Subject: Patrol robot for our oil and gas stations

We run unmanned oil and gas stations, and our people still walk them to look for leaks. We need a wheeled, battery-driven inspection robot that patrols by satellite navigation and carries its sensors on a pan-and-tilt head. We expect to take 60 a year. It is a premium product: uptime counts for more than price.

It must pass gates 1.0 m wide and pipes 1.5 m above the ground, fit a 1.5 m garage bay, and turn round in a 1.8 m aisle. Our hoist takes 350 kg. Ramps reach 25 degrees. We want at least 0.7 m/s and six hours on a charge, from a 48 V supply like that of our other vehicles.

The head carries two sensor sets of 1.5 kg each: a methane laser that reaches 100 m with a spot lamp, and a zoom camera with a thermal one. They must look from at least 0.9 m up, all round without unwinding, and straight up and down. A half turn may take 8 seconds.

It works outdoors all year, in rain and frost, to IP65, and in Zone 1 under IEC 60079. If its protection fails, it must go dead by itself. When it touches a person or a post, driving either way, it must stop before any hard part hits.

A jobbing metalwork shop will build it. At this number there is no money for moulds or dies, and nobody there can set gears by feel.

---

**What the station asks of the wheels**

I budget 250 kg, but my tally of pieces and bought units comes nearer 284 kg, so I size with 284. On a 25° ramp, 284 × 9.81 × sin 25° = 1,177 N. Shared by four wheels of 150 mm radius, that is 44 N·m each.

The 1.8 m aisle settles the steering. With front wheels steered to 35° on a 760 mm wheelbase, the outer one runs on a radius of 760 / sin 35° = 1.33 m, which needs over 2.6 m. Four fixed wheels turn the robot on the spot, and its farthest corner, at the end of the rear contact edge, sweeps a 1.63 m circle.

The price is scrub. At a friction of 0.8 each tyre resists with 557 N, of which 380/550 must be driven: 557 × 0.69 × 0.15 = 58 N·m. That, not the ramp, sizes the drive. A 400 W servo of 1.27 N·m through 60:1 at 0.9 gives 68 N·m, with 110 N·m at peak, and 3,000 rpm gives 0.79 m/s. Its 1.5 N·m spring brake holds 90 N·m at the wheel, twice what the ramp needs.

I leave out suspension. It keeps the hull simple, but on uneven paving two wheels may carry everything, 1.39 kN each. Hung on the gearbox's 20 mm shaft, 172 mm out, that load would bend the shaft at about 305 MPa on every turn. So each wheel gets its own axle, on two 32007 tapered rollers in a turned cartridge. The gearbox passes only torque, through a clamped coupling whose socket slides over a 27 mm hexagon.

**Keeping gas and sparks apart**

One way is a flameproof hull. A methane explosion gives about 0.7 MPa, and the hull must bear 1.5 times that, about 1 MPa. A steel lid over the 510 × 962 mm opening then needs 25 mm for 250 MPa (0.6 × 1 × 510² / 25²). Over the opening alone that weighs 96 kg.

I choose static pressurisation to IEC 60079-2. Hull, pedestal, column and sensor pods form one gas-tight room under nitrogen, filled to 15 kPa in the garage, or to 25 kPa in winter. At 5 kPa the robot drives home. Below 2 kPa either of two switches cuts the battery and latches. A relief valve lifts at 35 kPa and a disc bursts at 60 kPa.

At that last pressure the 10 mm aluminium lid sees 0.6 × 0.06 × 510² / 10² = 94 MPa, and about twice that at the edge of a hole, or 146 MPa in the 8 mm under the pedestal's seal groove. 6061-T6 bears it, as it yields at about 240 MPa. Twenty-two M8 screws share 31 kN, or 1.4 kN each.

The hull is S355, with 5 mm walls and a 6 mm floor, laser-cut and welded. The seats of its lid and hatches are cut after welding, because the heat moves them. Whatever stays outside the nitrogen (lidar, gas detector, probes, lamps) is bought with its own protection or fed through barriers.

**A head that needs no gear setter**

The pods sit on either side of a 136 mm column, with the tilt axis 1,088 mm up. With both 1.5 kg sets right at the front covers, they unbalance the tilt by 2 × 1.5 × 9.81 × 0.14 = 4.1 N·m.

A spur or planetary reducer would need a brake on each axis. A single-start worm, module 1 on a 14 mm pitch diameter, has a lead angle of 4° and locks itself, helped by the stepper's detent torque while the grease is fresh. With a 60-tooth bronze wheel and a 0.85 N·m stepper it gives 0.85 × 60 × 0.28 = 14 N·m at most and 10 N·m at working speed. It wastes most of the motor's power, which matters little at these speeds.

The tilt motor stands in line above its worm. The pan worm lies across the column, where worm and motor in line would take over 139 mm in a 128 mm bore. So that motor sits higher and drives by a toothed belt, tensioned in slots.

Backlash of 0.1 mm lets the centres close by 0.1 / (2 tan 20°) = 0.14 mm before the mesh binds. Pilots and dowels on one milled bracket place both worms, and the tilt shaft's trunnions are bored on the welded column from its own seat, so nobody sets a mesh by hand. The tilt worm pushes with 14 / 0.03 = 467 N, so the board plate's four ears steady the bracket's top in the column's bore.

Pan turns on two 71909 bearings round a fixed hollow spindle, with an 18-way slip ring below it. That makes pan endless. Tilt is ±90°, with pins that stop it at 93°.

**Sixty a year from a metal shop**

Skins are 2 mm 5052 sheet with a 3 mm deck, laser-cut, bent and, but for the tail and the flanks, welded into one faceted shell. A moulded shell would look smoother, but its mould has only 60 a year to pay for it. Flat facets also suit the press brake.

The nose, which carries the front contact edge, is 2 mm steel. Most round pieces are turned. The exposed head is polished 304 stainless, and the bracket family and the pods' covers are milled from solid. The lidar's cable duct is laser-sintered in PA12.

**Power and leads**

A 48 V, 50 Ah pack holds 2,400 Wh. Six hours at 320 W take 1,920 Wh. It stands between two bulkheads in two cradles, under two clamps.

Leads cross the wall only through gas-tight connectors, potted bushings or coaxial feed-throughs. Shell leads lie in bights and the head's loom is coiled in the pedestal, so either lifts 300 mm before it is unplugged.

**Building it and getting back in**

1. The axle bosses are welded into flat side plates and bored there; then the hull is welded and its flange milled.
2. Cartridges are built on the bench and bolted on from outside. Gearmotors enter through two floor hatches.
3. Battery, trays, lid, pedestal, nose and tail follow.
4. The shell comes down over the pedestal, held by four eye bolts and two side screws. Then the head goes on, and the wheels last.

All replaceable fuses stand behind two covered openings in the hull's rear, reached with the tail off. The battery is the poor case: head, shell and lid must come off first.

**Check against the brief**

Five changes asked for below are not yet in the model that follows, and its release waits for all of them: a front contact edge that spans the tyres and is deep enough for full speed, upper contact edges for ramps, larger tyres, stronger drives or a rocking axle, and a spreader for lifting.

- Size: met as drawn. 896 mm over the tyres (gates 1,000), 1,390 mm over the contact edges (bay 1,500), 1,307 mm over the top vent screw (pipes 1,500). The bay leaves 110 mm for a deeper front edge.
- Turning: met as drawn on even paving, 1.63 m of 1.8 m over the ends of the rear edge (2 × √(448² + 680²)). Where two wheels carry everything, each needs 2 × 58 = 116 N·m, over the 110 N·m peak: missed until stronger drives or a rocking axle are worked out. A straight front edge across the tyres would sweep 1.68 m even at its present depth (2 × √(448² + 710²)); a deeper one is still to be checked in the aisle.
- Mass: met on paper, at 250 kg budgeted and about 284 kg tallied; to be weighed. It needs a spreader, not in the model yet, since a four-leg sling would foul the dome antenna; the hoist's 350 kg leaves 66 kg for that.
- 25° ramp: torque and brakes are met in the dry on even ramps (44 N·m against 68 and 90), but not yet in the wet, when ramps are barred. Work in rain needs them, so grippier tyres or ramps must be found, or the buyer asked. On two wheels it takes 88 N·m each: the brakes' 90 just hold that, but the motors give more than 68 only briefly, so uneven ramps are missed until the stronger drives or the rocking axle are worked out. The floor clears a sharp crest, and the nose a ramp's foot, by only 1.4 mm on unsquashed tyres. To be tested, and I expect scrapes, which may spark in Zone 1, so I count the clearance as missed. Larger tyres must add more of it than they squash, within the 20 mm free ahead of the rear ones; how much is to be measured under load.
- Speed: met in the open, 0.79 m/s against 0.7, but it creeps at 0.2 m/s down ramps, astern and near obstacles: missed there, and the buyer is still to be asked about it.
- Six hours from 48 V: met on paper for a new, warm pack, with a fifth of the charge left; to be tested in frost. If frost or age takes more, it needs a larger pack.
- Head: met for load (4.1 of 10 N·m), height, turn and tilt. The lowest window's middle is at 1,042 mm when level and 941 mm at the worst tilt, against 900, and a half turn takes 6 s of the 8. Straight down, though, the sensors see the robot's own deck; the ground beside it is seen only at a slant. Will that do for the buyer? A plumb view needs the head out on an arm that folds in for gates and bay. At any tilt the pods stay above 919 mm, over the tallest antenna at about 781 mm.
- Satellite navigation: a dome antenna and an RTK receiver are on board; to be tested among pipes and tanks.
- Laser reach: the bought unit is rated for 100 m, but not shown to keep that behind 12 mm of glass; the loss is to be worked out. Backlash of 0.1 mm at 30 mm radius lets its spot wander 0.33 m there.
- IP65, and windows clear in frost: to be tested. Each pod has a 20 W heater. Frost also lowers the nitrogen's pressure: filled to 15 kPa at 20 °C, it is down to 5 kPa if the gas cools to −5 °C (116 × 268 / 293 = 106 kPa absolute), and the robot turns home. Whether its own heat prevents that is to be tested. In winter the garage therefore fills to 25 kPa, once the gas is down to 20 °C, which leaves 8 kPa at −20 °C (126 × 253 / 293 = 109 kPa absolute).
- Zone 1: to be certified; the robot as a whole is not yet. A tripped robot does go dead, but for its potted trip, with its brakes on, and must then be lifted away. How fast its drives' capacitors empty is to be tested.
- Stopping on touch: met only at a creep on the level, and only where the edges reach. Astern, down ramps, and near anything that lidar or probes see, it creeps at 0.2 m/s, and on the level it stands within 17 mm. Down a 25° ramp it gathers speed to 0.32 m/s in the 30 ms before the brakes bite, then skids 18 mm even when dry, which makes 34 mm in all. So the edges lead by 42 mm in front and 40 mm behind; a lead of 20 mm would fall 14 mm short. But down a ramp the robot leans toward an upright post or person. The brow, 217 mm above the front edge, then hits 59 mm before that edge touches (217 × tan 25° − 42), the lidar's top, 436 mm above it and 133 mm behind its face, even 70 mm before (436 × tan 25° − 133), and the rear edge leads the tail cap's top, 112 mm above it, by only 8 mm (60 − 112 × tan 25°): missed, even when dry. Upper edges along the brow and the tail cap must touch first there, ahead of the lidar too, by more than those 34 mm; their shape is to be worked out within bay and aisle. On wet ramps it slides farther: missed too. The rear edge is 896 mm wide, because one of 460 mm would leave the tyres bare. Its rail overhangs the tail by 133 mm at each end, where 500 N bend the 44 × 10 mm aluminium at 91 MPa. What lidar and probes do not see ahead is hit at up to 0.79 m/s, where the 45 ms of relay and brakes take 35 mm and even a dry skid 40 mm more (0.79² / (2 × 0.8 × 9.81)): missed. The front edge is 460 mm wide, so the front tyres are left to lidar and probes: missed there too. It must span the tyres and lead by more than a wet stop takes from full speed on the level; that depth is to be worked out within bay and aisle. With a grip under tan 25° = 0.47 no brake stops it on the ramp, and at 0.5 it still skids 0.17 m (0.32² / (2 × 0.3)), so wet ramps are barred until their measured grip shows that it stops within the edges.
- Sixty a year without moulds, dies or gears set by feel: met for moulds and dies. For gears, boring and plays take 0.095 mm of the 0.14 mm at which the tilt mesh binds; dowels and pilots must be toleranced within the other 0.04 mm. One shim, chosen by measuring, centres the tilt wheel on its worm.
- Uptime: not shown. Recharging 40 Ah at 10 A takes 4 hours; how long a battery change takes is to be worked out, and the buyer must say how many hours a day he needs.
- Cost: not costed.

design.py (build123d, millimetres) builds the pieces and their assembly, and ends with product, the parts list, where each made piece names the folder of its shop programs. Its other words: bodies: what moves as one, the first standing still; joins: how the copies of a body hold; joints: a tree, each at 0 in the pose drawn; couples: gears, screws, belts and cables; rolls: how it runs on the floor; cables: drawn only; order: each copy with the way it comes from, and how far; show: about six seconds of the product at work; along: threaded on before the wire is fixed; yearly: how many are made in a year; spec: the ratings, loads, sizes and flows of such a product; drives: what moves each axis; tools: tool points with their payload. Part 1 of 5:

FILE: design.py
"""Wheeled gas inspection patrol robot. The nose points to -y; the robot's left is +x."""

import math
from functools import cache

from build123d import *


# ---- Running gear
WHEELBASE, TRACK = 760, 796
TYRE_D, TYRE_W, TREAD_LUGS, RIM_D = 300, 100, 30, 152
AXLE_Z = TYRE_D / 2

# ---- Skins: 2 mm sheet, the deck 3 mm
SKIN, SKIN_R, DECK_T, DECK_R, SEAM_GAP = 2, 3, 3, 4, 0.15
SIDE_X, DECK_X, SKIRT_X = 408, 340, 315
FRONT_Y, FRONT_X, LAMP_SWEEP = -668, 245, 12
BROW_Z, BROW_Y, CHIN_Z, WAIST_Y, WAIST_X, WAIST_Z = 497, -654, 398, -585, 270, 345
CREASE_Y, CREASE_Z, CREASE_RISE, SHOULDER_SLOPE = -600, 501, 1.5, 12
DECK_Y, DECK_Z, DECK_RISE, DECK_END = -635, 532, 2, 420
TAIL_Y, TAIL_TOP, TAIL_SPLIT, TAIL_CHIN = 620, 497, 425, (570, 80, 150)
ARCH = [(480, TAIL_SPLIT), (210, 262), (210, 108), (-160, 108), (-160, 285), (-286, CHIN_Z)]
FLANK_FRONT, FLANK_REAR, FLANK_TOP_REAR, FLANK_X = -581, 468, 425, 344
FLANK_EDGE = [(192, 264), (192, 124), (-136, 124), (-136, 264), (48, 445), (FLANK_FRONT, 435)]
FLANK_STUDS, STUD_FLANGE = [(-540, 465), (-220, 470), (260, 470), (400, 495), (-100, 140), (160, 140)], (7.5, 0.8)
SIDE_WINDOW = (224, 140, 32)  # behind each flank, for its switch: length, height, radius
KEY_AT = (-89, 208)
RECESS_X, RECESS_Z, RECESS_DEPTH, RECESS_SLOPE = (31, 210), (416, 483), 24, 11
LAMP_W, LAMP_H, LAMP_ALONG, LAMP_Z, LAMP_STUD_X = 124, 68, 83, 450, 54
NOSE_Y, NOSE_X, CHEEK_Y, CHEEK_END = -652, 235, -527, -478
NOSE_LINE = [(-545, 340), (-605, 340), (-622, 303), (-622, 222), (NOSE_Y, 205), (NOSE_Y, 176), (-586, 82), (-545, 82)]  # it clears the foot of a 25 degree ramp
# The contact edges lead the fascia by 42 and the tail's parts by 40; the rear one spans the tyres. Within a metre of what lidar and probes see, down ramps,
# and always astern, the robot creeps at 0.2 m/s: on the level an edge then switches in 5, relay (15 ms) and brakes (30 ms) take 9, and the skid 3; down a dry ramp of 25 degrees a stop takes 34, and there the brow still meets an upright post before the front edge does
EDGE_L, EDGE_H, EDGE_T, EDGE_Z, REAR_EDGE_L, REAR_EDGE_T, REAR_EDGE_Z = 460, 44, 88, 280, TRACK + TYRE_W, 60, 385
STRIP_L, STRIP_H, STRIP_T, STRIP_Z = 500, 26, 12, 240
DROP_X, DROP_PITCH, DROP_Z = 172, 50, 191
TIER1_Y, TIER1_Z, TIER1_FALL, TIER1_LEAN = -300, 606, 2, 22
TIER1_PLAN = [(92, -308), (178, -228), (228, 285), (165, 375)]
TIER2_Z, TIER2_FALL, TIER2_LEANS = 662, 6.5, (40, 18, 30)
TIER2_PLAN = [(92, -130), (128, 185)]
BOX_X, BOX_Y, BOX_TOP = (-135, -50), (235, 330), 718
EYE_X, EYE_Y, EYE_Z, EYE_BOSS_L, EYE_TURNS = 279, (-489, 525), 546, 26, (-40, 90, 0, 90)  # lifted on a spreader, whose upright legs clear the dome
STOP_Y = -253
LIDAR_Y, LIDAR_D, LIDAR_BASE_H, LIDAR_H = -517, 110, 64, 118
DOME_AT, DOME_D, DOME_Z, DOME_PLUG, DOME_PLUG_L = (-200, 466), 160, 596, (-42, 26), 20
ROD_D, ROD_L, SHORT_ROD_L = 20, 228, 205
DECK_ROD, SHOULDER_ROD, REAR_ROD = (294, -24), (360, 222), (372, 484)

# ---- Pedestal and head; heights in the head count from HEAD_Z
PAN_Y, PEDESTAL_D, PEDESTAL_TOP, HEAD_Z = 30, 180, 882, 890
NECK_D, COLLAR_D, COLUMN_D, COLUMN_BORE = 128, 148, 136, 127
COLLAR_H, COLUMN_H, CAP_H, TILT_H = (96, 112), 404, 10, 198
TRUNNION_D, TRUNNION_X = 90, (47, 90)
POD_X, POD_L, POD_W, POD_H, POD_WALL = 160, 280, 108, 188, 3
WINDOWS = [(42, 72), (-46, 50)]  # height over the tilt axis, clear diameter

# ---- Hull
# Hull, pedestal, column and pods are one gas-tight room under nitrogen (static pressurisation, IEC 60079-2), so that no gas gets in. In the garage it is flushed
# through the hull's vent valve and the vent screws of cap and pods until under 1 % of oxygen comes out; these are shut, and it is set to 15 kPa by the gauge, or to 25 in winter.
# At 5 kPa the transmitter sends the robot home; below 2 kPa either of two switches trips all its supplies, and the trip latches. The vent valve lets the pressure
# off before a cover is undone. A valve lifts at 35 kPa and a disc bursts at 60, at which the lid has 93 MPa. Every sealing face of a weldment is cut after welding
BURST_BAR = 0.6
HULL_X, HULL_Y, HULL_Z, HULL_T, HULL_R = 260, (-464, 508), (82, 330), 5, 6  # the floor clears the crest of a 25 degree ramp
FLANGE_X, FLANGE_Y, FLANGE_T, LID_T, FLOOR_T = 298, (-508, 544), 10, 10, 6
BULKHEAD_Y, BULKHEAD_T, BULKHEAD_TOP = 150, 3, 284
HATCH_Y, HATCH_OPENING, HATCH_T, HATCH_RECESS = (-302, 302), (404, 252), 6, 1
SERVICE_X, SERVICE_Z, GASKET_T, GASKET_GAP = 110, 256, 2, 1.6
CHAMBER_W, CHAMBER_H, CHAMBER_L, CHAMBER_WALL, CHAMBER_Z, CHAMBER_COVER_T = 200, 120, 80, 10, 230, 6
ROOF_ENTRIES, ENTRY_OUT, BUSHING_Y, BUSHING_Z = (-68, -34, 0, 34, 68), 56, (-18, 18), 200  # all entries are M20 x 1.5, one lead to each
END_ENTRY_X, END_ENTRY_Z, GAUGE_X, GAUGE_Z, COAX_Y, COAX_Z = (-45, 0, 45), (170, 130), 236, 230, -125, (250, 215, 180)
LUG_W, LUG_L, LUG_T, LUG_HOLE, TRAY_LUG_Y, TRAY_LUG_Z, MOUNT_H, TRAY_T = 30, 28, 6, 17, (215, 435), 206, 15, 3
BATTERY, HANDLE_X, CRADLE_PLAY, CLAMP_X, PAD_T, PAD_GAP = (400, 236, 170), 170, 1, 120, 10, 7

# ---- Wheel drive, measured outward from the hull's side
BOSS_W, BOSS_BORE, BOSS_OD, BOSS_PCD = (-38, 15), 80, 120, 100
AXLE_D, ROLLER_D, ROLLER_W, INNER_ROLLER, OUTER_ROLLER = 35, 62, 18, 40, 96  # tapered rollers 32007
WHEEL_SLEEVE, WHEEL_SEAL, HUB_FACE, HUB_T, HUB_END = (62, 92), (116, 124), 126, 12, 157
WHEEL_PCD, WHEEL_PILOT, DISC_T = 100, 50, 4  # four M10 studs on 100
MOTOR_W, MOTOR_FACE, MOTOR_L, GEAR_RATIO, DRIVE_AT = -152, 62, 140, 60, 146

# ---- Head drives
MODULE, TEETH, WORM_D, FACE_W, WHEEL_HUB, WHEEL_BORE, BACKLASH = 1, 60, 14, 12, 10, 35, 0.1
CENTRES = (MODULE * TEETH + WORM_D) / 2
HUB_TOP, PAN_WORM_H, PAN_MOTOR_Y = 114, 128, -22
BELT_PITCH, BELT_L, PULLEY_TEETH, BELT_TAKE_UP = 3, 330, 16, 2
PAN_BEARINGS, PAN_SLEEVE, PAN_SEAL = (34, 84), (50, 80), 24  # angular-contact bearings 71909
SPINE_X, SPINE_W, SPINE_TOP, FOOT_X, FOOT_T = (28, 35), 98, 335, 50, 6.5  # the drives keep 3 clear of the column's raw bore, and 2 where it is turned
BLOCK_W, BLOCK_HALF, BELL_H, STEPPER_W, STEPPER_L = 26, 28, 36, 42, 72
STOP_PIN_D, TILT_STOP = 6, 93


# ======================================================================== Features that many pieces share

PITCH = {3: 0.5, 4: 0.7, 5: 0.8, 6: 1.0, 8: 1.25, 10: 1.5, 12: 1.75, 20: 1.5, 32: 1.5}
CLEAR = {3: 3.4, 4: 4.5, 5: 5.5, 6: 6.6, 8: 9, 10: 11, 12: 13}
TAP_DEPTH = {3: 7.5, 4: 11, 5: 12, 6: 13, 8: 16, 10: 24, 12: 23}
HUB_PLAY, SEAT_GRIP, CUP_GRIP = 0.05, 0.012, 0.04  # off a keyed shaft, a ball bearing's seat (K7) and a roller cup's seat (P7)
SLEEVE_GRIP, SLEEVE_PLAY = 0.08, 0.18  # pressed in, a flame sleeve closes to 0.12 of play
DOWEL_GRIP = 0.02  # off a reamed hole, for an m6 dowel
RELIEF = 3.15  # width of the groove behind a fine thread
RING_GROOVES = {2: (2.65, 1.6), 2.5: (3.15, 2), 3.5: (4.5, 2.7), 5: (6, 3.9)}  # by the O-ring's cord: width, depth
CLINCH_NUTS = {5: (6.4, 8.7, 2), 6: (8.7, 11, 4)}  # hole, diameter, height


def sin(angle):
    return math.sin(math.radians(angle))


def cos(angle):
    return math.cos(math.radians(angle))


def tan(angle):
    return math.tan(math.radians(angle))


def circle_of(d, count, start=0):
    """Points spaced evenly on a bolt circle."""
    return [(d / 2 * cos(start + 360 * k / count), d / 2 * sin(start + 360 * k / count)) for k in range(count)]


def grid(xs, ys):
    return [(x, y) for x in xs for y in ys]


def both(value, middle=0):
    return (middle - value, middle + value)


def facing(origin, normal, x_dir=None):
    """A work plane; its x runs along X, or along Y if it faces sideways."""
    normal = Vector(normal).normalized()
    x_dir = Vector(x_dir or ((0, 1, 0) if abs(normal.X) > 0.9 else (1, 0, 0)))
    return Plane(origin, x_dir - normal * x_dir.dot(normal), normal)


def level(z, way=1):
    return facing((0, 0, z), (0, 0, way))


def outline(section):
    """A turned section as (radius, z). A corner is (diameter, z) or (diameter, z, chamfer)."""
    points = []
    for k, corner in enumerate(section):
        here, before, after = (Vector(c[0] / 2, c[1]) for c in (corner, section[k - 1], section[(k + 1) % len(section)]))
        cut = [here + (other - here).normalized() * corner[2] for other in (before, after)] if len(corner) > 2 else [here]
        points += [(p.X, p.Y) for p in cut]
    return points


def turned(section, mode=Mode.ADD):
    """Revolves a section about Z."""
    with BuildSketch(Plane.XZ) as half:
        Polygon(*outline(section), align=None)
    revolve(half.sketch, Axis.Z, mode=mode)


def ring(bore, d, z0, z1, edge=0):
    """The section of a plain ring, with its edges broken."""
    return [(*c, edge) if edge and c[0] else c for c in ((bore, z0), (d, z0), (d, z1), (bore, z1))]


def block(xs, ys, zs, radius=0, bevel=0, mode=Mode.ADD, plane=Plane.XY):
    """A box between these limits, with its upright edges rounded or bevelled."""
    with BuildSketch(plane.offset(min(zs))) as plan:
        with Locations((sum(xs) / 2, sum(ys) / 2)):
            Rectangle(abs(xs[1] - xs[0]), abs(ys[1] - ys[0]))
        if radius:
            fillet(plan.vertices(), radius)
        if bevel:
            chamfer(plan.vertices(), bevel)
    extrude(plan.sketch, abs(zs[1] - zs[0]), mode=mode)


def studs(plane, points, d, height, mode=Mode.ADD):
    """Round bosses that stand on a plane."""
    with BuildSketch(plane) as plan:
        with Locations(*points):
            Circle(d / 2)
    extrude(plan.sketch, height, mode=mode)


def holes(plane, points, d, depth):
    """Flat-bottomed or through holes, down from a plane."""
    studs(plane, points, d, -depth, Mode.SUBTRACT)


def drilled(plane, points, section):
    """Holes of a turned section, down from a plane."""
    with BuildPart(mode=Mode.PRIVATE) as tool:
        turned(section)
    add([plane * Pos(*p) * tool.part for p in points], mode=Mode.SUBTRACT)


def core(m):
    """The tap drill of a metric thread."""
    return round(m - PITCH[m] + 0.001, 1)


def tapped(plane, points, m, depth=None):
    """Blind threads: drilled three pitches deeper than they are tapped."""
    d, depth = core(m), depth or TAP_DEPTH[m]
    floor = depth + 3 * PITCH[m]
    drilled(plane, points, [(0, 0), (m, 0), (m, -depth), (d, -depth), (d, -floor), (0, -floor - d / 2 / tan(59))])


def slot(plane, length, width, depth, mode=Mode.SUBTRACT):
    """A round-ended keyway along the plane's x."""
    with BuildSketch(plane) as plan:
        SlotOverall(length, width)
    extrude(plan.sketch, -depth, mode=mode)


def reamed(plane, points, d, depth):
    """Blind holes for pressed dowels of diameter d."""
    bore = d - DOWEL_GRIP
    drilled(plane, points, [(0, 0), (bore, 0), (bore, -depth), (0, -depth - bore / 2 / tan(59))])


def ring_groove(d, bore, z, cord):
    """The corners of an O-ring's groove in a spigot of diameter d, which sits in this bore."""
    width, depth = RING_GROOVES[cord]
    low, high = both(width / 2, z)
    return [(d, low), (bore - 2 * depth, low), (bore - 2 * depth, high), (d, high)]


def cord_groove(plane, way, cord):
    """An O-ring's groove in a flat face; way is the length, width and corner radius of its middle line."""
    (x, y, r), (width, depth) = way, RING_GROOVES[cord]
    with BuildSketch(plane) as plan:
        RectangleRounded(x + width, y + width, r + width / 2)
        RectangleRounded(x - width, y - width, r - width / 2, mode=Mode.SUBTRACT)
    extrude(plan.sketch, -depth, mode=Mode.SUBTRACT)


def face_groove(plane, bore, cord):
    """The groove of a round O-ring in a flat face."""
    width, depth = RING_GROOVES[cord]
    drilled(plane, [(0, 0)], ring(bore + cord - width, bore + cord + width, -depth, 0))


def hexagon(z, flats, height, mode=Mode.ADD):
    with BuildSketch(level(z)) as plan:
        RegularPolygon(flats / 2, 6, major_radius=False)
    extrude(plan.sketch, height, mode=mode)


def female(plane, points, m, depth, pitch=None):
    """The tapped holes of a bought unit, as the shop lists them."""
    return [{"male": False, "d": m, "pitch": pitch or PITCH[m], "from": list(plane.from_local_coords((*p, 0))), "to": list(plane.from_local_coords((*p, -depth)))} for p in points]


def male(plane, points, m, length, pitch=None):
    return [dict(thread, male=True) for thread in female(plane, points, m, length, pitch)]


# ---- Faceted sheet metal

def meet(*planes, **given):
    """The point on these planes that has the given x, y or z; three conditions in all."""
    rows = [(p.z_dir, p.z_dir.dot(p.origin)) for p in planes] + [(Vector(*(a == name for a in "xyz")), v) for name, v in given.items()]
    (a, p), (b, q), (c, r) = rows
    return (b.cross(c) * p + c.cross(a) * q + a.cross(b) * r) / a.dot(b.cross(c))


def flipped(points):
    """The same points on the other side of the robot."""
    return [Vector(-p.X, p.Y, p.Z) for p in map(Vector, points)]


def across(points):
    """A facet that is symmetric about the middle, from its left half; it starts with the edge that crosses the middle."""
    return flipped(points[:1]) + list(map(Vector, points)) + flipped(points[:0:-1])


def sides(facet):
    return list(zip(facet, facet[1:] + facet[:1]))


def normal_of(facet):
    return sum(((a - facet[0]).cross(b - facet[0]) for a, b in sides(facet)), Vector()).normalized()


def in_line(one, other):
    """Whether two edges lie on one line and overlap."""
    way, length = (one[1] - one[0]).normalized(), (one[1] - one[0]).length
    low, high = sorted((p - one[0]).dot(way) for p in other)
    return all((p - one[0]).cross(way).length < 0.01 for p in other) and min(high, length) - max(low, 0) > 1


def folded(facets, outside, t=SKIN, r=SKIN_R, beside=(), on=(), relief=0):
    """Base flange and edge flanges. The facets are the show side, which the first one turns toward outside; each further facet is bent
    from an earlier one along its first edge. Two facets that meet stop short for a weld seam. An edge butts against the skin of a facet in beside,
    and stands on a plane in on. The bends end short of the edges by relief."""
    facets, bends, back = [list(map(Vector, f)) for f in facets], [], {}
    if normal_of(facets[0]).dot(Vector(outside)) < 0:
        facets[0].reverse()
    for k in range(1, len(facets)):
        i, j, (a, b) = next((i, j, e) for i in range(k) for j, e in enumerate(sides(facets[i])) if in_line(e, facets[k][:2]))
        if (b - a).dot(facets[k][1] - facets[k][0]) > 0:
            facets[k] = facets[k][1::-1] + facets[k][:1:-1]
        n, m = normal_of(facets[i]), normal_of(facets[k])
        angle = math.degrees(math.atan2(n.cross(m).dot((b - a).normalized()), n.dot(m)))
        back[i, j] = back[k, 0] = (r + t * (angle > 0)) * tan(abs(angle) / 2)
        bends.append((i, j, k, angle))
    edges = [(k, e, normal_of(f).cross(e[1] - e[0]).normalized()) for k, f in enumerate(facets + [list(map(Vector, f)) for f in beside]) for e in sides(f)]
    flats = []
    for i, facet in enumerate(facets):
        n, limits = normal_of(facet), []
        for j, (a, b) in enumerate(sides(facet)):
            inward = n.cross(b - a).normalized()
            corners = [(k, way.dot(n) < 0, inward.get_angle(way)) for k, e, way in edges if k != i and in_line(e, (a, b))]
            seams = [convex * t / tan(angle / 2) + SEAM_GAP if k < len(facets) else convex * SKIN * sin(angle) for k, convex, angle in corners]
            feet = [max(0, t * n.dot(p.z_dir) / inward.dot(p.z_dir)) for p in on if all(abs(p.to_local_coords(q).Z) < 0.01 for q in (a, b))]
            limits.append(Plane(a + inward * back.get((i, j), max(seams + feet + [0])), z_dir=inward))
        flats.append([meet(Plane(facet[0], z_dir=n), limits[j - 1], limits[j]) for j in range(len(facet))])
        extrude(Face(Wire.make_polygon(flats[-1])), t, dir=-n)
    for i, j, k, angle in bends:
        (a, b), n = sides(flats[i])[j], normal_of(facets[i])
        way = (b - a).normalized()
        start, end = a + way * (max(0, (flats[k][1] - a).dot(way)) + relief), a + way * (min((b - a).length, (flats[k][0] - a).dot(way)) - relief)
        pivot = Axis(a - n * (r + t), way) if angle > 0 else Axis(a + n * r, -way)
        revolve(Face(Wire.make_polygon([start, end, end - n * t, start - n * t])), pivot, abs(angle))


def seat(plane, **given):
    """The work plane on a facet at the given two coordinates."""
    return facing(meet(plane, **given), plane.z_dir)


def pierce(planes, d, t=SKIN, points=((0, 0),)):
    """A round hole through the sheet under each plane."""
    for plane in planes:
        holes(plane, points, d, t)


def opposite(plane):
    """The work plane at the same place on the robot's other side."""
    origin, normal = flipped([plane.origin, plane.z_dir])
    return facing(origin, normal)


def pair(plane):
    """Right, then left."""
    return [opposite(plane), plane]


# ======================================================================== Skins (left side; the right one is its mirror image)

SIDE = facing((SIDE_X, 0, 0), (1, 0, 0))
LIP = facing((DECK_X, 0, 0), (1, 0, 0))
SHOULDER = facing((SIDE_X, CREASE_Y, CREASE_Z), (tan(SHOULDER_SLOPE), -tan(CREASE_RISE), 1))
DECK = facing((0, DECK_Y, DECK_Z), (0, -tan(DECK_RISE), 1))
DECK_EDGE = meet(DECK, x=0, y=DECK_END)
SLOPE = facing(DECK_EDGE, (0, DECK_EDGE.Z - TAIL_TOP, TAIL_Y - DECK_END))
LAMP_FACET = facing((FRONT_X, FRONT_Y, 0), (sin(LAMP_SWEEP), -cos(LAMP_SWEEP), 0))
CHEEK = facing((NOSE_X, NOSE_Y, 0), (CHEEK_Y - NOSE_Y, NOSE_X - SKIRT_X, 0))
TIER1 = facing((0, TIER1_Y, TIER1_Z), (0, tan(TIER1_FALL), 1))
TIER2 = facing((0, TIER2_PLAN[0][1], TIER2_Z), (0, tan(TIER2_FALL), 1))
FLANK_SIDE, FLANK_TOP = SIDE.offset(SKIN), SHOULDER.offset(SKIN)

BROW_LOW, BROW_TOP = Vector(FRONT_X, FRONT_Y, BROW_Z), meet(DECK, x=FRONT_X, y=BROW_Y)
FRONT_CORNER, REAR_CORNER = meet(SIDE, SHOULDER, LAMP_FACET), meet(SIDE, SHOULDER, SLOPE)
CORNER_BROW = facing(BROW_LOW, (FRONT_CORNER - BROW_LOW).cross(BROW_TOP - BROW_LOW))
DECK_FRONT, DECK_REAR = meet(DECK, LIP, CORNER_BROW), meet(DECK, LIP, SLOPE)
LIP_FRONT, LIP_REAR = meet(SHOULDER, LIP, CORNER_BROW), meet(SHOULDER, LIP, SLOPE)
TAIL_CORNER = Vector(SKIRT_X, TAIL_Y, TAIL_TOP)


def down_to(z, *points):
    return [Vector(p.X, p.Y, z) for p in points]


def on_side(x, points):
    return [Vector(x, y, z) for y, z in points]


LEFT_LIP = [DECK_FRONT, DECK_REAR, LIP_REAR, LIP_FRONT]
LEFT_BROW = [BROW_TOP, DECK_FRONT, LIP_FRONT, FRONT_CORNER, BROW_LOW]
DECK_FACETS = [across([BROW_TOP, DECK_FRONT, DECK_REAR]), LEFT_LIP, flipped(LEFT_LIP), across([BROW_TOP, BROW_LOW]), LEFT_BROW, flipped(LEFT_BROW),
               across([DECK_REAR, LIP_REAR, REAR_CORNER, TAIL_CORNER])]
SIDE_FACETS = [[FRONT_CORNER, REAR_CORNER, *down_to(TAIL_SPLIT, REAR_CORNER), *on_side(SIDE_X, ARCH), *down_to(CHIN_Z, FRONT_CORNER)],
               [meet(SIDE, SHOULDER, y=FRONT_CORNER.Y + 3), REAR_CORNER, LIP_REAR, LIP_FRONT, meet(SHOULDER, CORNER_BROW, x=SIDE_X - 28)],
               *[on_side(SIDE_X, ARCH[k:k + 2]) + on_side(x, ARCH[k:k + 2])[::-1] for k, x in ((1, SKIRT_X + 25), (2, SIDE_X - 24), (3, SKIRT_X + 25))]]
LEFT_LAMP_FACET = [*down_to(CHIN_Z, BROW_LOW), BROW_LOW, FRONT_CORNER, *down_to(CHIN_Z, FRONT_CORNER)]
FASCIA_FACETS = [across([BROW_LOW, *down_to(CHIN_Z, BROW_LOW)]), LEFT_LAMP_FACET, flipped(LEFT_LAMP_FACET)]
CHIN_FACETS = [across(down_to(CHIN_Z, BROW_LOW, FRONT_CORNER, Vector(SIDE_X, WAIST_Y))), across([(WAIST_X, WAIST_Y, CHIN_Z), (WAIST_X, WAIST_Y, WAIST_Z)])]
LEFT_TAIL_CORNER = [*down_to(TAIL_SPLIT, TAIL_CORNER), TAIL_CORNER, REAR_CORNER, *down_to(TAIL_SPLIT, REAR_CORNER)]
TAIL_CAP_FACETS = [across([TAIL_CORNER, *down_to(TAIL_SPLIT, TAIL_CORNER)]), LEFT_TAIL_CORNER, flipped(LEFT_TAIL_CORNER)]
BOTH_SIDES = SIDE_FACETS[:2] + [flipped(f) for f in SIDE_FACETS[:2]]

LAMP_SEAT = facing(LAMP_FACET.from_local_coords((LAMP_ALONG, LAMP_Z, 0)), LAMP_FACET.z_dir)
LAMP_STUDS = grid(both(LAMP_STUD_X), [0])
RECESS_SEAT = facing((sum(RECESS_X) / 2, FRONT_Y, sum(RECESS_Z) / 2), (0, -1, 0))
RECESS_W, RECESS_H = RECESS_X[1] - RECESS_X[0], RECESS_Z[1] - RECESS_Z[0]
KEY_SEAT = facing((SIDE_X + SKIN, *KEY_AT), (1, 0, 0))
DECK_ROD_SEAT = seat(DECK, x=DECK_ROD[0], y=DECK_ROD[1])
SHOULDER_ROD_SEAT = seat(SHOULDER, x=SHOULDER_ROD[0], y=SHOULDER_ROD[1])
REAR_ROD_SEAT = seat(SHOULDER, x=REAR_ROD[0], y=REAR_ROD[1])
LIDAR_SEAT, STOP_SEAT = seat(DECK, x=0, y=LIDAR_Y), seat(TIER1, x=0, y=STOP_Y)
LIDAR_BOLTS, DUCT_BOLTS = circle_of(92, 4, 45), grid(both(33), [66])
BUTTON_HOLE, ROD_HOLE, PROBE_HOLE = 22.4, 16.4, 18.4  # 22 mm buttons, N bulkheads, M18 barrels
ROD_THREAD, ROD_THREAD_L = (15.875, 25.4 / 24), 24  # N bulkhead, 5/8-24 UNEF; 14 of it are left behind the nut for the plug
DOME_LEAD = (DOME_AT[0] + DOME_PLUG[0], DOME_AT[1] + DOME_PLUG[1])
DOME_GROMMET_SEAT, DOME_GROMMET = seat(SLOPE, x=DOME_LEAD[0], y=DOME_LEAD[1]), (10, 18, DECK_T)  # its hole passes a TNC plug
BOSS_D = 32
BOX_MID = (sum(BOX_X) / 2, sum(BOX_Y) / 2)
DETECTOR_SEAT = facing((BOX_MID[0], BOX_Y[1], 652), (0, 1, 0))
INTERCOM_SEAT = facing((BOX_X[1], BOX_MID[1], 660), (1, 0, 0))
INTERCOM_BOLTS = grid([0], both(32))
TIE_SEATS, TIE_MOUNT_H = [facing((BOX_X[0], 291, 650), (-1, 0, 0)), facing((-66, BOX_Y[0], 650), (0, -1, 0))], 10  # two screws in the rear box hold its leads
FENDER_X, FENDER_BOLT = SKIRT_X - SKIN, (551, 370)
DRIVER_HOLE = 20  # in the fenders, in line with the nuts of the flanks
EAR_Z, EAR_REACH, SKIRT_HOLE = (135, 296), 31, 10  # the skirts' screws in the hull's ears


def upright_hole(plane, x, y, d, t):
    """A hole, square to a sloping sheet, that lets an upright round through."""
    slope = plane.z_dir.get_angle(Vector(0, 0, 1))
    middle = facing(meet(plane.offset(-t / 2), x=x, y=y), plane.z_dir, (0, 1, 0))
    slot(middle.offset(t / 2), d / cos(slope) + t * tan(slope) + 0.16, d + 0.16, t)


@cache
def make_deck():
    with BuildPart() as part:
        folded(DECK_FACETS, (0, 0, 1), DECK_T, DECK_R, beside=FASCIA_FACETS + TAIL_CAP_FACETS + BOTH_SIDES)
        block(both(150), (-215, 345), (0, -DECK_T), 30, mode=Mode.SUBTRACT, plane=seat(DECK, x=0, y=0))  # opening under the cover
        pierce([seat(DECK, x=0, y=STOP_Y - 12)], 50, DECK_T)
        for x in both(EYE_X):
            upright_hole(DECK, x, EYE_Y[0], BOSS_D, DECK_T)
            upright_hole(SLOPE, x, EYE_Y[1], BOSS_D, DECK_T)
        upright_hole(SLOPE, *DOME_AT, BOSS_D + 12, DECK_T)
        pierce([DOME_GROMMET_SEAT], DOME_GROMMET[1], DECK_T)
        pierce(pair(DECK_ROD_SEAT), ROD_HOLE, DECK_T)
        pierce([LIDAR_SEAT], CLEAR[5], DECK_T, LIDAR_BOLTS)
        pierce([LIDAR_SEAT], CLINCH_NUTS[5][0], DECK_T, DUCT_BOLTS)
    return part.part


def side_skin(rear_rod):
    length, height, radius = SIDE_WINDOW
    with BuildPart() as part:
        folded(SIDE_FACETS, (1, 0, 0), beside=FASCIA_FACETS + TAIL_CAP_FACETS)
        pierce([SIDE], STUD_FLANGE[0] + 2, points=FLANK_STUDS)
        block(both(length / 2), both(height / 2, CHAMBER_Z), (0, -SKIN), radius, mode=Mode.SUBTRACT, plane=SIDE)
        pierce([SHOULDER_ROD_SEAT] + [REAR_ROD_SEAT] * rear_rod, ROD_HOLE)
    return part.part


@cache
def make_left_side():
    return side_skin(rear_rod=False)


@cache
def make_right_side():
    return mirror(side_skin(rear_rod=True), Plane.YZ)


@cache
def make_left_flank():
    crease = [meet(FLANK_SIDE, FLANK_TOP, y=y) for y in (FLANK_FRONT, FLANK_REAR)]
    with BuildPart() as part:
        folded([crease + on_side(SIDE_X + SKIN, FLANK_EDGE), crease + [meet(FLANK_TOP, x=FLANK_X, y=y) for y in (FLANK_TOP_REAR, FLANK_FRONT - 25)]], (1, 0, 0), r=SKIN_R + SKIN)
        pierce([KEY_SEAT], BUTTON_HOLE)
        slot(Plane(SHOULDER_ROD_SEAT.offset(SKIN) * Pos(-15, 0)), ROD_D + 35, ROD_D + 5, SKIN)  # the flank comes off past the antenna
    return part.part


@cache
def make_right_flank():
    return mirror(make_left_flank(), Plane.YZ)


@cache
def make_fascia():
    with BuildPart() as part:
        folded(FASCIA_FACETS, (0, -1, 0))
        for plane in pair(RECESS_SEAT):
            block(both(RECESS_W / 2), both(RECESS_H / 2), (0, -SKIN), 3, mode=Mode.SUBTRACT, plane=plane)
        for plane in pair(LAMP_SEAT):
            block(both(45.5), both(25.5), (0, -SKIN), 8, mode=Mode.SUBTRACT, plane=plane)
            pierce([plane], 5, points=LAMP_STUDS)
    return part.part


@cache
def make_recess_pan():
    """Its mouth lies on z = 0, against the back of the fascia."""
    mouth = [Vector(x * RECESS_W / 2, y * RECESS_H / 2, 0) for x, y in ((-1, -1), (1, -1), (1, 1), (-1, 1))]
    floor = [Vector(p.X - math.copysign(RECESS_SLOPE, p.X), p.Y - math.copysign(RECESS_SLOPE, p.Y), -RECESS_DEPTH) for p in mouth]
    with BuildPart() as part:
        folded([floor] + [[a, b, d, c] for (a, b), (c, d) in zip(sides(floor), sides(mouth))], (0, 0, 1))
        pierce([level(-RECESS_DEPTH)], PROBE_HOLE)
    return part.part


@cache
def make_chin():
    with BuildPart() as part:
        folded(CHIN_FACETS, (0, 0, -1), beside=FASCIA_FACETS + BOTH_SIDES)
    return part.part


@cache
def make_tail_cap():
    with BuildPart() as part:
        folded(TAIL_CAP_FACETS, (0, 1, 0))
    return part.part


@cache
def make_left_fender():
    """The inner wall of the wheel wells, with a notch over the terminal chamber"""
    under_deck, under_slope, wall = DECK.offset(-DECK_T), SLOPE.offset(-DECK_T), facing((FENDER_X, 0, 0), (1, 0, 0))
    top = [meet(wall, under_deck, y=CHEEK_Y), meet(wall, under_deck, y=DECK_END - 5), meet(wall, under_slope, y=DECK_END + 5), meet(wall, under_slope, y=TAIL_Y - 8)]
    bottom = on_side(FENDER_X, [(TAIL_Y - 8, WAIST_Z), (130, WAIST_Z), (110, 470), (-110, 470), (-130, WAIST_Z), (CHEEK_Y, WAIST_Z)])
    nib = [(FENDER_X, CHEEK_Y, z) for z in (WAIST_Z, CHIN_Z - 1)] + [(WAIST_X + 3, WAIST_Y + 3, z) for z in (CHIN_Z - 1, WAIST_Z)]
    with BuildPart() as part:
        folded([top + bottom, nib], (1, 0, 0))
        pierce([wall], CLINCH_NUTS[6][0], points=[FENDER_BOLT])
        pierce([wall], DRIVER_HOLE, points=FLANK_STUDS[1:4])
    return part.part


@cache
def make_right_fender():
    return mirror(make_left_fender(), Plane.YZ)


def hood(top, plan, leans, base):
    """A faceted cover: a top with a wall on each edge, which leans inward and stands on the base."""
    rim = [meet(top, x=x, y=y) for x, y in plan]
    walls = [facing(a, Vector(b.Y - a.Y, a.X - b.X).normalized() + Vector(0, 0, tan(lean)), b - a) for (a, b), lean in zip(sides(rim), leans)]
    rim = [meet(top, walls[k - 1], walls[k]) for k in range(len(rim))]
    feet = [meet(base, walls[k - 1], walls[k]) for k in range(len(rim))]
    folded([rim] + [[a, b, d, c] for (a, b), (c, d) in zip(sides(rim), sides(feet))], (0, 0, 1), on=[base], relief=0.8)


def whole(half):
    return half + [(-x, y) for x, y in half[::-1]]


@cache
def make_lower_cover():
    with BuildPart() as part:
        hood(TIER1, whole(TIER1_PLAN), [TIER1_LEAN] * 8, DECK)
        upright_hole(TIER1, 0, PAN_Y, PEDESTAL_D + 8, SKIN)
        pierce([STOP_SEAT], BUTTON_HOLE)
        block(both(32), both(37), (0, -SKIN), 6, mode=Mode.SUBTRACT, plane=seat(TIER1, x=BOX_MID[0], y=BOX_MID[1]))
        pierce([DUCT_GROMMET_SEAT], DUCT_GROMMET[1])  # for the lidar's cable
    return part.part


COVER_FRONT = facing(meet(TIER1, x=0, y=TIER1_PLAN[0][1]), (0, -1, tan(TIER1_LEAN)))
DUCT_W, DUCT_H, DUCT_WALL, DUCT_CABLE_Z, RISER_H, RISER_END = 44, 26, 2.5, 555, 150, 100
DUCT_GROMMET_SEAT, DUCT_GROMMET = seat(COVER_FRONT, x=0, z=DUCT_CABLE_Z), (10, 14, SKIN)  # bore, hole, sheet


COVER_EARTH = seat(TIER2, x=0, y=160)  # behind the pedestal, for the lead from the head's neck


@cache
def make_upper_cover():
    front, flank, rear = TIER2_LEANS
    with BuildPart() as part:
        hood(TIER2, whole(TIER2_PLAN), (flank, rear, flank, front), TIER1)
        upright_hole(TIER2, 0, PAN_Y, PEDESTAL_D + 3, SKIN)
        pierce([COVER_EARTH], CLINCH_NUTS[5][0])
    return part.part


def box_wall(a, b):
    """A wall of the rear box between two corners of its plan; it starts with the upright edge at a."""
    return [meet(TIER1, x=a[0], y=a[1]), (*a, BOX_TOP), (*b, BOX_TOP), meet(TIER1, x=b[0], y=b[1])]


BOX_PLAN = grid(BOX_X, BOX_Y)
BOX_FACETS = [box_wall(*BOX_PLAN[:2]), box_wall(*BOX_PLAN[1::2]), [(*BOX_PLAN[k], BOX_TOP) for k in (0, 1, 3, 2)]]


@cache
def make_rear_box():
    with BuildPart() as part:
        folded(BOX_FACETS, (-1, 0, 0), on=[TIER1], relief=2.5)
        pierce([DETECTOR_SEAT], BUTTON_HOLE)
        pierce(TIE_SEATS[:1], CLEAR[4])
    return part.part


@cache
def make_box_panel():
    with BuildPart() as part:
        folded([box_wall(*BOX_PLAN[2:]), box_wall(*BOX_PLAN[2::-2])], (1, 0, 0), beside=BOX_FACETS, on=[TIER1])
        pierce([INTERCOM_SEAT], CLEAR[4], points=INTERCOM_BOLTS)
        pierce([INTERCOM_SEAT], 5, points=[(0, 0)] + circle_of(18, 6) + circle_of(36, 12))  # sound holes
        pierce(TIE_SEATS[1:], CLEAR[4])
    return part.part


EYE_BOSS = ring(14, BOSS_D, -EYE_BOSS_L, 0, 0.5)
DOME_THREAD = (15.875, 25.4 / 11)  # 5/8-11 UNC, as on survey poles
DOME_POST = [(0, -62), (BOSS_D + 12, -62, 1), (BOSS_D + 12, 0, 3), (12.4, 0), (12.4, 4), (DOME_THREAD[0], 4), (DOME_THREAD[0], 20, 1.5), (0, 20)]


@cache
def make_eye_boss():
    with BuildPart() as part:
        turned(EYE_BOSS)
    return part.part


@cache
def make_dome_post():
    with BuildPart() as part:
        turned(DOME_POST)
    return part.part


def nose_sheet(line, outside):
    """A stretch of the nose's profile, between the cheeks."""
    inner = CHEEK.offset(-SKIN)
    ends = [meet(inner, y=y, z=z) for y, z in line]
    folded([across([a, b]) for a, b in zip(ends, ends[1:])], outside, on=pair(inner), relief=1.5)


DROP_SEAT = facing((DROP_X, NOSE_Y, DROP_Z), (0, -1, 0))
DROP_BOLTS, EDGE_BOLTS = grid(both(DROP_PITCH / 2), [0]), grid((-200, 0, 200), [0])
EDGE_SEAT, STRIP_SEAT = (facing((0, NOSE_LINE[2][0], z), (0, -1, 0)) for z in (EDGE_Z, STRIP_Z))
EDGE_LEAD_X, BOOT_L, DROP_EYE, DROP_BEAM = 60, 10, 22, 22


@cache
def make_nose():
    (y0, z0), (y1, z1) = NOSE_LINE[5:7]
    slope = facing((0, y0, z0), (0, z0 - z1, y1 - y0)).offset(SKIN)
    with BuildPart() as part:
        nose_sheet(NOSE_LINE, (0, 0, 1))
        pierce(pair(DROP_SEAT), CLEAR[5], points=DROP_BOLTS)
        pierce([EDGE_SEAT, STRIP_SEAT], CLEAR[5], points=EDGE_BOLTS)
        pierce([EDGE_SEAT], 10, points=[(EDGE_LEAD_X, 0)])
        for x in both(DROP_X):
            upright_hole(slope, x, NOSE_Y + DROP_EYE, DROP_BEAM, SKIN)  # the drop sensors look straight down through these
    return part.part


@cache
def make_left_cheek():
    top, bottom = NOSE_LINE[0][1], NOSE_LINE[-1][1]
    edge = [(CHEEK_Y, bottom), (CHEEK_Y, top), NOSE_LINE[1], (NOSE_Y, EDGE_Z + 2), (NOSE_LINE[2][0], EDGE_Z - EDGE_H / 2), *NOSE_LINE[3:7]]
    with BuildPart() as part:
        folded([[meet(CHEEK, y=y, z=z) for y, z in edge], on_side(SKIRT_X, [(CHEEK_Y, bottom), (CHEEK_Y, top), (CHEEK_END, top), (CHEEK_END, bottom)])], (1, -1, 0))
        pierce([facing((SKIRT_X, 0, 0), (1, 0, 0))], SKIRT_HOLE, points=grid([HULL_Y[0] - EAR_REACH], EAR_Z))
    return part.part


@cache
def make_right_cheek():
    return mirror(make_left_cheek(), Plane.YZ)


RECEIVER_SEAT, SOCKET_SEAT, RELEASE_SEAT, TRIP_KEY_SEAT, FILL_SEAT, STRAP_SEAT, REAR_EDGE_SEAT, REAR_PROBE_SEAT, GAUGE_WINDOW = (
    facing((x, TAIL_Y, z), (0, 1, 0)) for x, z in ((0, 270), (-200, 270), (150, 270), (200, 290), (-200, 190), (200, 175), (0, REAR_EDGE_Z), (250, 330), (GAUGE_X, GAUGE_Z)))
RECEIVER_BOLTS, GAUGE_D = grid(both(90), both(60)), 40


@cache
def make_tail():
    """The lower rear skirt, with the charging and filling parts, the brake release, the trip's key and what guards the robot astern"""
    (chin_y, bottom, knee), top, start = TAIL_CHIN, TAIL_SPLIT - 2, HULL_Y[1] + 15
    wing = on_side(SKIRT_X, [(TAIL_Y, knee), (TAIL_Y, top), (start, top), (start, bottom), (chin_y, bottom)])
    with BuildPart() as part:
        folded([across([(SKIRT_X, TAIL_Y, top), (SKIRT_X, TAIL_Y, knee)]), wing, flipped(wing), across([(SKIRT_X, TAIL_Y, knee), (SKIRT_X, chin_y, bottom)])], (0, 1, 0))
        for x, way in zip(both(SKIRT_X), (-1, 1)):
            pierce([facing((x, HULL_Y[1] + EAR_REACH, z), (way, 0, 0)) for z in EAR_Z], SKIRT_HOLE)
            pierce([facing((x, *FENDER_BOLT), (way, 0, 0))], 7.5)
        pierce([RECEIVER_SEAT], CLEAR[6], points=RECEIVER_BOLTS)
        pierce([RECEIVER_SEAT, SOCKET_SEAT, RELEASE_SEAT, TRIP_KEY_SEAT, FILL_SEAT], BUTTON_HOLE)
        pierce([GAUGE_WINDOW], GAUGE_D + 4)
        pierce([opposite(GAUGE_WINDOW)], BUTTON_HOLE)  # a key reaches the vent valve here
        pierce(pair(REAR_PROBE_SEAT), PROBE_HOLE)
        pierce([REAR_EDGE_SEAT], CLEAR[5], points=EDGE_BOLTS)
        pierce([REAR_EDGE_SEAT], 10, points=[(EDGE_LEAD_X, 0)])
        pierce([STRAP_SEAT], CLEAR[6])
    return part.part


LIDAR_BASE = [(70, 0, 0.5), (LIDAR_D, 0, 0.5), (LIDAR_D, LIDAR_BASE_H, 1), (30, LIDAR_BASE_H, 0.5), (30, LIDAR_BASE_H - 6), (70, LIDAR_BASE_H - 6)]
LIDAR_HOLES, BREATHER_SEAT = circle_of(50, 3), facing((LIDAR_D / 2 * cos(165), LIDAR_D / 2 * sin(165), 10), (cos(165), sin(165), 0))
BREATHER_DEPTH = (LIDAR_D - LIDAR_BASE[0][0]) / 2 + 1


@cache
def make_lidar_base():
    with BuildPart() as part:
        turned(LIDAR_BASE)
        tapped(level(0, -1), LIDAR_BOLTS, 5)
        holes(level(LIDAR_BASE_H), LIDAR_HOLES, CLEAR[5], 6)
        tapped(BREATHER_SEAT, [(0, 0)], 5)
        holes(BREATHER_SEAT, [(0, 0)], core(5), BREATHER_DEPTH)
    return part.part


@cache
def make_cable_cover():
    """A riser behind the lidar and a duct to the raised cover; it stands on the deck, about the lidar's axis."""
    front = LIDAR_SEAT.to_local_coords(meet(COVER_FRONT, DECK, x=0)).Y - 0.5
    lean, w, start = tan(TIER1_LEAN + DECK_RISE), DUCT_WALL, LIDAR_D / 2 + 0.5
    with BuildPart() as part:
        with BuildSketch(Plane.YZ):
            Polygon((start, 0), (front, 0), (front + DUCT_H * lean, DUCT_H), (RISER_END, DUCT_H), (RISER_END, 96), (start + 14, 96), (start + 14, RISER_H), (start, RISER_H), align=None)
        extrude(amount=DUCT_W / 2, both=True)
        block(both(42), (start, 78), (0, 4), 4)
        with BuildSketch(Plane.YZ):
            Polygon((start, 0), (front + 20, 0), (front + 20, DUCT_H - w), (RISER_END - w, DUCT_H - w), (RISER_END - w, 96 - w), (start + 14 - w, 96 - w), (start + 14 - w, RISER_H - w), (start, RISER_H - w), align=None)
        extrude(amount=DUCT_W / 2 - w, both=True, mode=Mode.SUBTRACT)
        holes(level(4), DUCT_BOLTS, 5.8, 4)
    return part.part


# ---- Bought units on the skins

@cache
def make_headlamp():
    with BuildPart() as part:
        block(both(LAMP_W / 2), both(LAMP_H / 2), (0, 5), 10)
        chamfer(part.faces().sort_by(Axis.Z)[-1].edges(), 2)
        block(both(45), both(25), (-24, 0), 8)
        studs(level(0), LAMP_STUDS, 4, -10)
    return part.part


@cache
def make_probe():
    with BuildPart() as part:
        turned([(0, 5), (22, 5), (24, 3), (24, 0), (18, 0), (18, -36, 1), (0, -36)])
    return part.part


@cache
def make_panel_nut(m, flats):
    with BuildPart() as part:
        with BuildSketch():
            RegularPolygon(flats / 2, 6, major_radius=False)
            Circle(m / 2, mode=Mode.SUBTRACT)
        extrude(amount=-4)
    return part.part


@cache
def make_rod_antenna(length=ROD_L):
    """A flange and a hexagon on its bulkhead, a waist, the ferrule that holds the tube, and a cap."""
    flange, waist, ferrule, cap = 3, 18, (14, 32), length - 24
    with BuildPart() as part:
        turned([(0, -ROD_THREAD_L), (ROD_THREAD[0], -ROD_THREAD_L, 1), (ROD_THREAD[0], 0), (ROD_D + 3, 0), (ROD_D + 3, flange), (waist, flange), (waist, ferrule[0]),
                (ROD_D + 3, ferrule[0], 1), (ROD_D + 3, ferrule[1], 1), (ROD_D, ferrule[1]), (ROD_D, cap), (ROD_D + 3, cap), (ROD_D + 3, length, 2), (0, length)])
        hexagon(flange, 19, 7)
    return part.part


@cache
def make_dome():
    """The radome sits in a bumper ring on its dished base."""
    with BuildPart() as part:
        with BuildSketch(Plane.XZ):
            with BuildLine():
                Polyline((0, 66), (0, 22), (DOME_THREAD[0] / 2, 22), (DOME_THREAD[0] / 2, 0), (30, 0), (52, 22), (74, 26), (74, 28), (DOME_D / 2 - 5, 28))
                ThreePointArc((DOME_D / 2 - 5, 28), (DOME_D / 2, 33), (DOME_D / 2 - 5, 38))
                RadiusArc((DOME_D / 2 - 5, 38), (0, 66), -116)
            make_face()
        revolve(axis=Axis.Z)
        studs(level(-DOME_PLUG_L), [DOME_PLUG], 15, DOME_PLUG_L + 26)  # TNC socket with its plug
    return part.part


LIDAR_WINDOW = (18, 62)

@cache
def make_lidar():
    with BuildPart() as part:
        turned([(0, -3), (29.8, -3, 0.5), (29.8, 0), (LIDAR_D, 0), (LIDAR_D, LIDAR_WINDOW[0], 1), (LIDAR_D - 10, LIDAR_WINDOW[0]), (LIDAR_D - 10, LIDAR_WINDOW[1]),
                (LIDAR_D, LIDAR_WINDOW[1], 1), (LIDAR_D, 88, 1), (LIDAR_D - 24, 88), (LIDAR_D - 24, LIDAR_H), (0, LIDAR_H)])
        with BuildSketch(level(88)):
            with PolarLocations(LIDAR_D / 2 - 8, 36):
                Rectangle(13, 3)
        extrude(amount=LIDAR_H - 88)
        holes(level(0, -1), LIDAR_HOLES, 5, 10)
    return part.part


@cache
def make_lidar_window():
    with BuildPart() as part:
        turned(ring(LIDAR_D - 10, LIDAR_D - 2, *LIDAR_WINDOW))
    return part.part


def button_barrel(depth):
    return [(0, -depth), (22, -depth, 1), (22, 0)]


@cache
def make_stop_button():
    with BuildPart() as part:
        turned(button_barrel(36) + [(30, 0), (30, 7), (24, 7), (24, 11), (38, 11), (38, 20), (31, 28), (16, 32), (0, 32)])
    return part.part


@cache
def make_key_switch():
    with BuildPart() as part:
        turned(button_barrel(26) + [(27, 0), (27, 4, 1), (8, 4), (8, 20), (0, 20)])
        block((-6, 58), both(4), (16, 22), 3)
    return part.part


@cache
def make_reset_button():
    with BuildPart() as part:
        turned(button_barrel(26) + [(27, 0), (27, 4, 1), (18, 4), (18, 6, 1), (0, 6)])
    return part.part


@cache
def make_trip_key():
    """Its key stays in the garage"""
    with BuildPart() as part:
        turned(button_barrel(26) + [(27, 0), (27, 4, 1), (16, 4), (16, 6, 0.5), (0, 6)])
        block(both(1), both(4), (-10, 6), mode=Mode.SUBTRACT)
    return part.part


@cache
def make_charge_socket():
    with BuildPart() as part:
        turned(button_barrel(22) + [(36, 0), (36, 4), (32, 4), (32, 20, 2), (0, 20)])
    return part.part


@cache
def make_filling_coupling():
    """It shuts itself when the garage's nitrogen hose is pulled off"""
    with BuildPart() as part:
        turned(button_barrel(22) + [(28, 0), (28, 4, 1), (20, 4), (20, 16, 1.5), (12, 16), (12, 4), (0, 4)])
    return part.part


@cache
def make_tie_mount():
    """Under z = 0, with a way for a cable tie"""
    with BuildPart() as part:
        block(both(7), both(7), (-TIE_MOUNT_H, 0), 2)
        block(both(7), both(2.5), (1 - TIE_MOUNT_H, 2.5 - TIE_MOUNT_H), mode=Mode.SUBTRACT)
        holes(level(0), [(0, 0)], 4, 7)
    return part.part


BEACON_AT = Pos(BOX_MID[0], BOX_Y[1] + 108, DETECTOR_SEAT.origin.Z - 4)
SPARE_ENTRY, SPARE_ENTRY_L = facing((0, -44, 42), (0, -1, 0)), 14  # on top of the detector, shut by a plug


@cache
def make_gas_detector():
    with BuildPart() as part:
        turned(button_barrel(18) + [(60, 0), (60, 22), (68, 22), (68, 62, 5), (22, 62), (22, 74), (14, 74), (14, 60), (0, 60)])
        studs(SPARE_ENTRY, [(0, 0)], 28, -SPARE_ENTRY_L)
        holes(SPARE_ENTRY, [(0, 0)], 20, SPARE_ENTRY_L)
    return part.part


@cache
def make_beacon():
    """Upright about Z; its arm screws into the detector."""
    with BuildPart() as part:
        turned([(0, -4), (40, -4, 2), (40, 52, 2), (0, 52)])
        studs(facing((0, 0, 4), (0, -1, 0)), [(0, 0)], 14, 46)
    return part.part


@cache
def make_beacon_lens():
    with BuildPart() as part:
        turned([(0, 52), (24, 52), (24, 63), (19, 69), (9, 72), (0, 72)])
    return part.part


@cache
def make_intercom():
    with BuildPart() as part:
        block(both(25), both(38), (-22, 0), 6)
        holes(level(0), [(0, 0)], 44, 4)
        holes(level(0), INTERCOM_BOLTS, 4, 10)
    return part.part


@cache
def make_eye_bolt():
    """DIN 580 eye with a long M12 shank."""
    with BuildPart() as part:
        turned([(0, -45), (12, -45, 1), (12, 0), (28, 0), (28, 4), (16, 9), (0, 9)])
        with Locations((0, 0, 26)):
            Torus(20, 5, rotation=(90, 0, 0))
    return part.part


def rubber_rail(length, height, t, foot, crest):
    """A profile that tapers from its foot to its crest, with threads in its rail."""
    half = [(height / 2, 0), (height / 2, foot), (crest / 2, t)]
    with BuildSketch(Plane.YZ) as profile:
        Polygon(*whole(half), align=None)
    extrude(profile.sketch, length / 2, both=True)
    holes(level(0, -1), EDGE_BOLTS, 5, 9)


@cache
def make_bumper_edge(depth=EDGE_T, length=EDGE_L):
    with BuildPart() as part:
        rubber_rail(length, EDGE_H, depth, 10, 10)
        fillet(part.faces().sort_by(Axis.Z)[-1].edges().filter_by(Axis.X), 6)
        studs(level(0), [(EDGE_LEAD_X, 0)], 9, -BOOT_L)  # the lead's boot
    return part.part


@cache
def make_red_strip():
    with BuildPart() as part:
        rubber_rail(STRIP_L, STRIP_H, STRIP_T, 8, 16)
    return part.part


@cache
def make_drop_sensor():
    with BuildPart() as part:
        block(both(32), both(7), (-34, 0))
        holes(level(0), DROP_BOLTS, 5, 11)
        studs(facing((0, -7, SKIN - DROP_EYE), (0, -1, 0)), [(0, 0)], 16, 6)
    return part.part


@cache
def make_receiver():
    with BuildPart() as part:
        block(both(105), both(75), (0, 18), 15)
        chamfer(part.faces().sort_by(Axis.Z)[-1].edges(), 3)
        holes(level(0, -1), RECEIVER_BOLTS, 6, 13)
        studs(level(0), [(0, 0)], 20, -BOOT_L)
    return part.part


@cache
def make_earth_strap():
    with BuildPart() as part:
        block(both(12), (-STRAP_SEAT.origin.Z + 1, 14), (0, 3), 2)
        holes(level(3), [(0, 0)], CLEAR[6], 3)
    return part.part


# ======================================================================== Hull

INNER_X, INNER_Y, FLOOR_Z = HULL_X - HULL_T, (HULL_Y[0] + HULL_T, HULL_Y[1] - HULL_T), HULL_Z[0] + FLOOR_T
LID_Z = HULL_Z[1] + FLANGE_T + LID_T
POSTS = grid(both(EYE_X), EYE_Y)
LID_BOLTS = grid(both(EYE_X), [EYE_Y[0] + (EYE_Y[1] - EYE_Y[0]) * k / 8 for k in range(1, 8)]) + grid([EYE_X * k / 5 for k in (-3, -1, 1, 3)], EYE_Y)
FOOT_BOLTS, HEAD_BOLTS, BASE_BOLTS = circle_of(214, 6), circle_of(158, 4, 45), circle_of(84, 4, 45)
PEDESTAL_FOOT_T, PEDESTAL_WALL = 10, 4
PEDESTAL_L = PEDESTAL_TOP - 8 - LID_Z - PEDESTAL_FOOT_T


def plate(xs, ys, t, radius=0):
    block(xs, ys, (0, t), radius)


HATCH_BOLT_X, HATCH_BOLT_Y = (size / 2 + 9 for size in HATCH_OPENING)
HATCH_BOLTS = grid([HATCH_BOLT_X * k / 2 for k in range(-2, 3)], both(HATCH_BOLT_Y)) + grid(both(HATCH_BOLT_X), both(HATCH_BOLT_Y / 3))
HATCH_HALF, HATCH_R, HATCH_ROOM, HATCH_EDGE = (HATCH_BOLT_X + 14, HATCH_BOLT_Y + 14), 17, 2, 0.5
HATCHES = [facing((0, y, FLOOR_T), (0, 0, 1)) for y in HATCH_Y]
HATCH_SEAL, HATCH_CORD = (2 * HATCH_BOLT_X + 17, 2 * HATCH_BOLT_Y + 17, 12), 3.5  # it runs outside the screws
LID_SEAL, LID_CORD = (2 * INNER_X + 20, INNER_Y[1] - INNER_Y[0] + 20, 16), 5
LID_UNDERSIDE = facing((0, sum(INNER_Y) / 2, 0), (0, 0, -1))
LID_MIDDLE, LID_GROMMET, DISC_AT, DISC_THREAD = facing((0, PAN_Y, LID_T), (0, 0, 1)), (32, 40, LID_T), (0, -120), 32
FOOT_SEAL, HEAD_SEAL, BASE_SEAL = (228, 2.5), (168, 2.5), (100, 2.5)  # bore and cord; each runs outside its screws
SIDE_ENTRIES = grid(BUSHING_Y, [BUSHING_Z]) + grid([COAX_Y], COAX_Z)
END_PLACES = [(x, z) for z in END_ENTRY_Z for x in END_ENTRY_X] + grid(both(GAUGE_X), [GAUGE_Z])  # the upper row, the lower, and one beside each service opening
END_ENTRIES = [facing((x, HULL_T, z), (0, 1, 0)) for x, z in END_PLACES]


@cache
def make_hull_floor():
    """The gearmotors go in and out through its two openings; under each a flat seat for the hatch is sunk."""
    with BuildPart() as part:
        plate(both(INNER_X), INNER_Y, FLOOR_T)
        for plane in HATCHES:
            block(*(both(size / 2) for size in HATCH_OPENING), (0, -FLOOR_T), 10, mode=Mode.SUBTRACT, plane=plane)
            block(*(both(half + HATCH_ROOM) for half in HATCH_HALF), (-FLOOR_T, HATCH_RECESS - FLOOR_T), HATCH_R + HATCH_ROOM, mode=Mode.SUBTRACT, plane=plane)
            holes(plane, HATCH_BOLTS, 5, FLOOR_T)  # M5
    return part.part


@cache
def make_floor_hatch():
    with BuildPart() as part:
        plate(*map(both, HATCH_HALF), HATCH_T, HATCH_R)
        chamfer(part.edges().filter_by(Plane.XY), HATCH_EDGE)
        holes(level(HATCH_T), HATCH_BOLTS, CLEAR[5], HATCH_T)
        cord_groove(level(HATCH_T), HATCH_SEAL, HATCH_CORD)
    return part.part


@cache
def make_cord(way, cord):
    """An O-ring as it lies in a groove under z = 0."""
    with BuildPart() as part:
        with BuildSketch(level(cord / 2 - RING_GROOVES[cord][1]), mode=Mode.PRIVATE) as line:
            RectangleRounded(*way)
        with BuildSketch(Plane.XZ):
            with Locations((way[0] / 2, cord / 2 - RING_GROOVES[cord][1])):
                Circle(cord / 2)
        sweep(path=line.sketch.wire())
    return part.part


@cache
def make_hull_side():
    """Flat: x runs along the robot and y upward."""
    with BuildPart() as part:
        plate(INNER_Y, HULL_Z, HULL_T)
        holes(level(HULL_T), grid(both(WHEELBASE / 2), [AXLE_Z]), BOSS_OD + 0.4, HULL_T)
        holes(level(HULL_T), SIDE_ENTRIES, 20, HULL_T)  # M20 x 1.5
    return part.part


SERVICE_SEATS, SERVICE_OPENING = pair(facing((SERVICE_X, 0, SERVICE_Z), (0, -1, 0))), (CHAMBER_W - 24, CHAMBER_H - 24, 8)
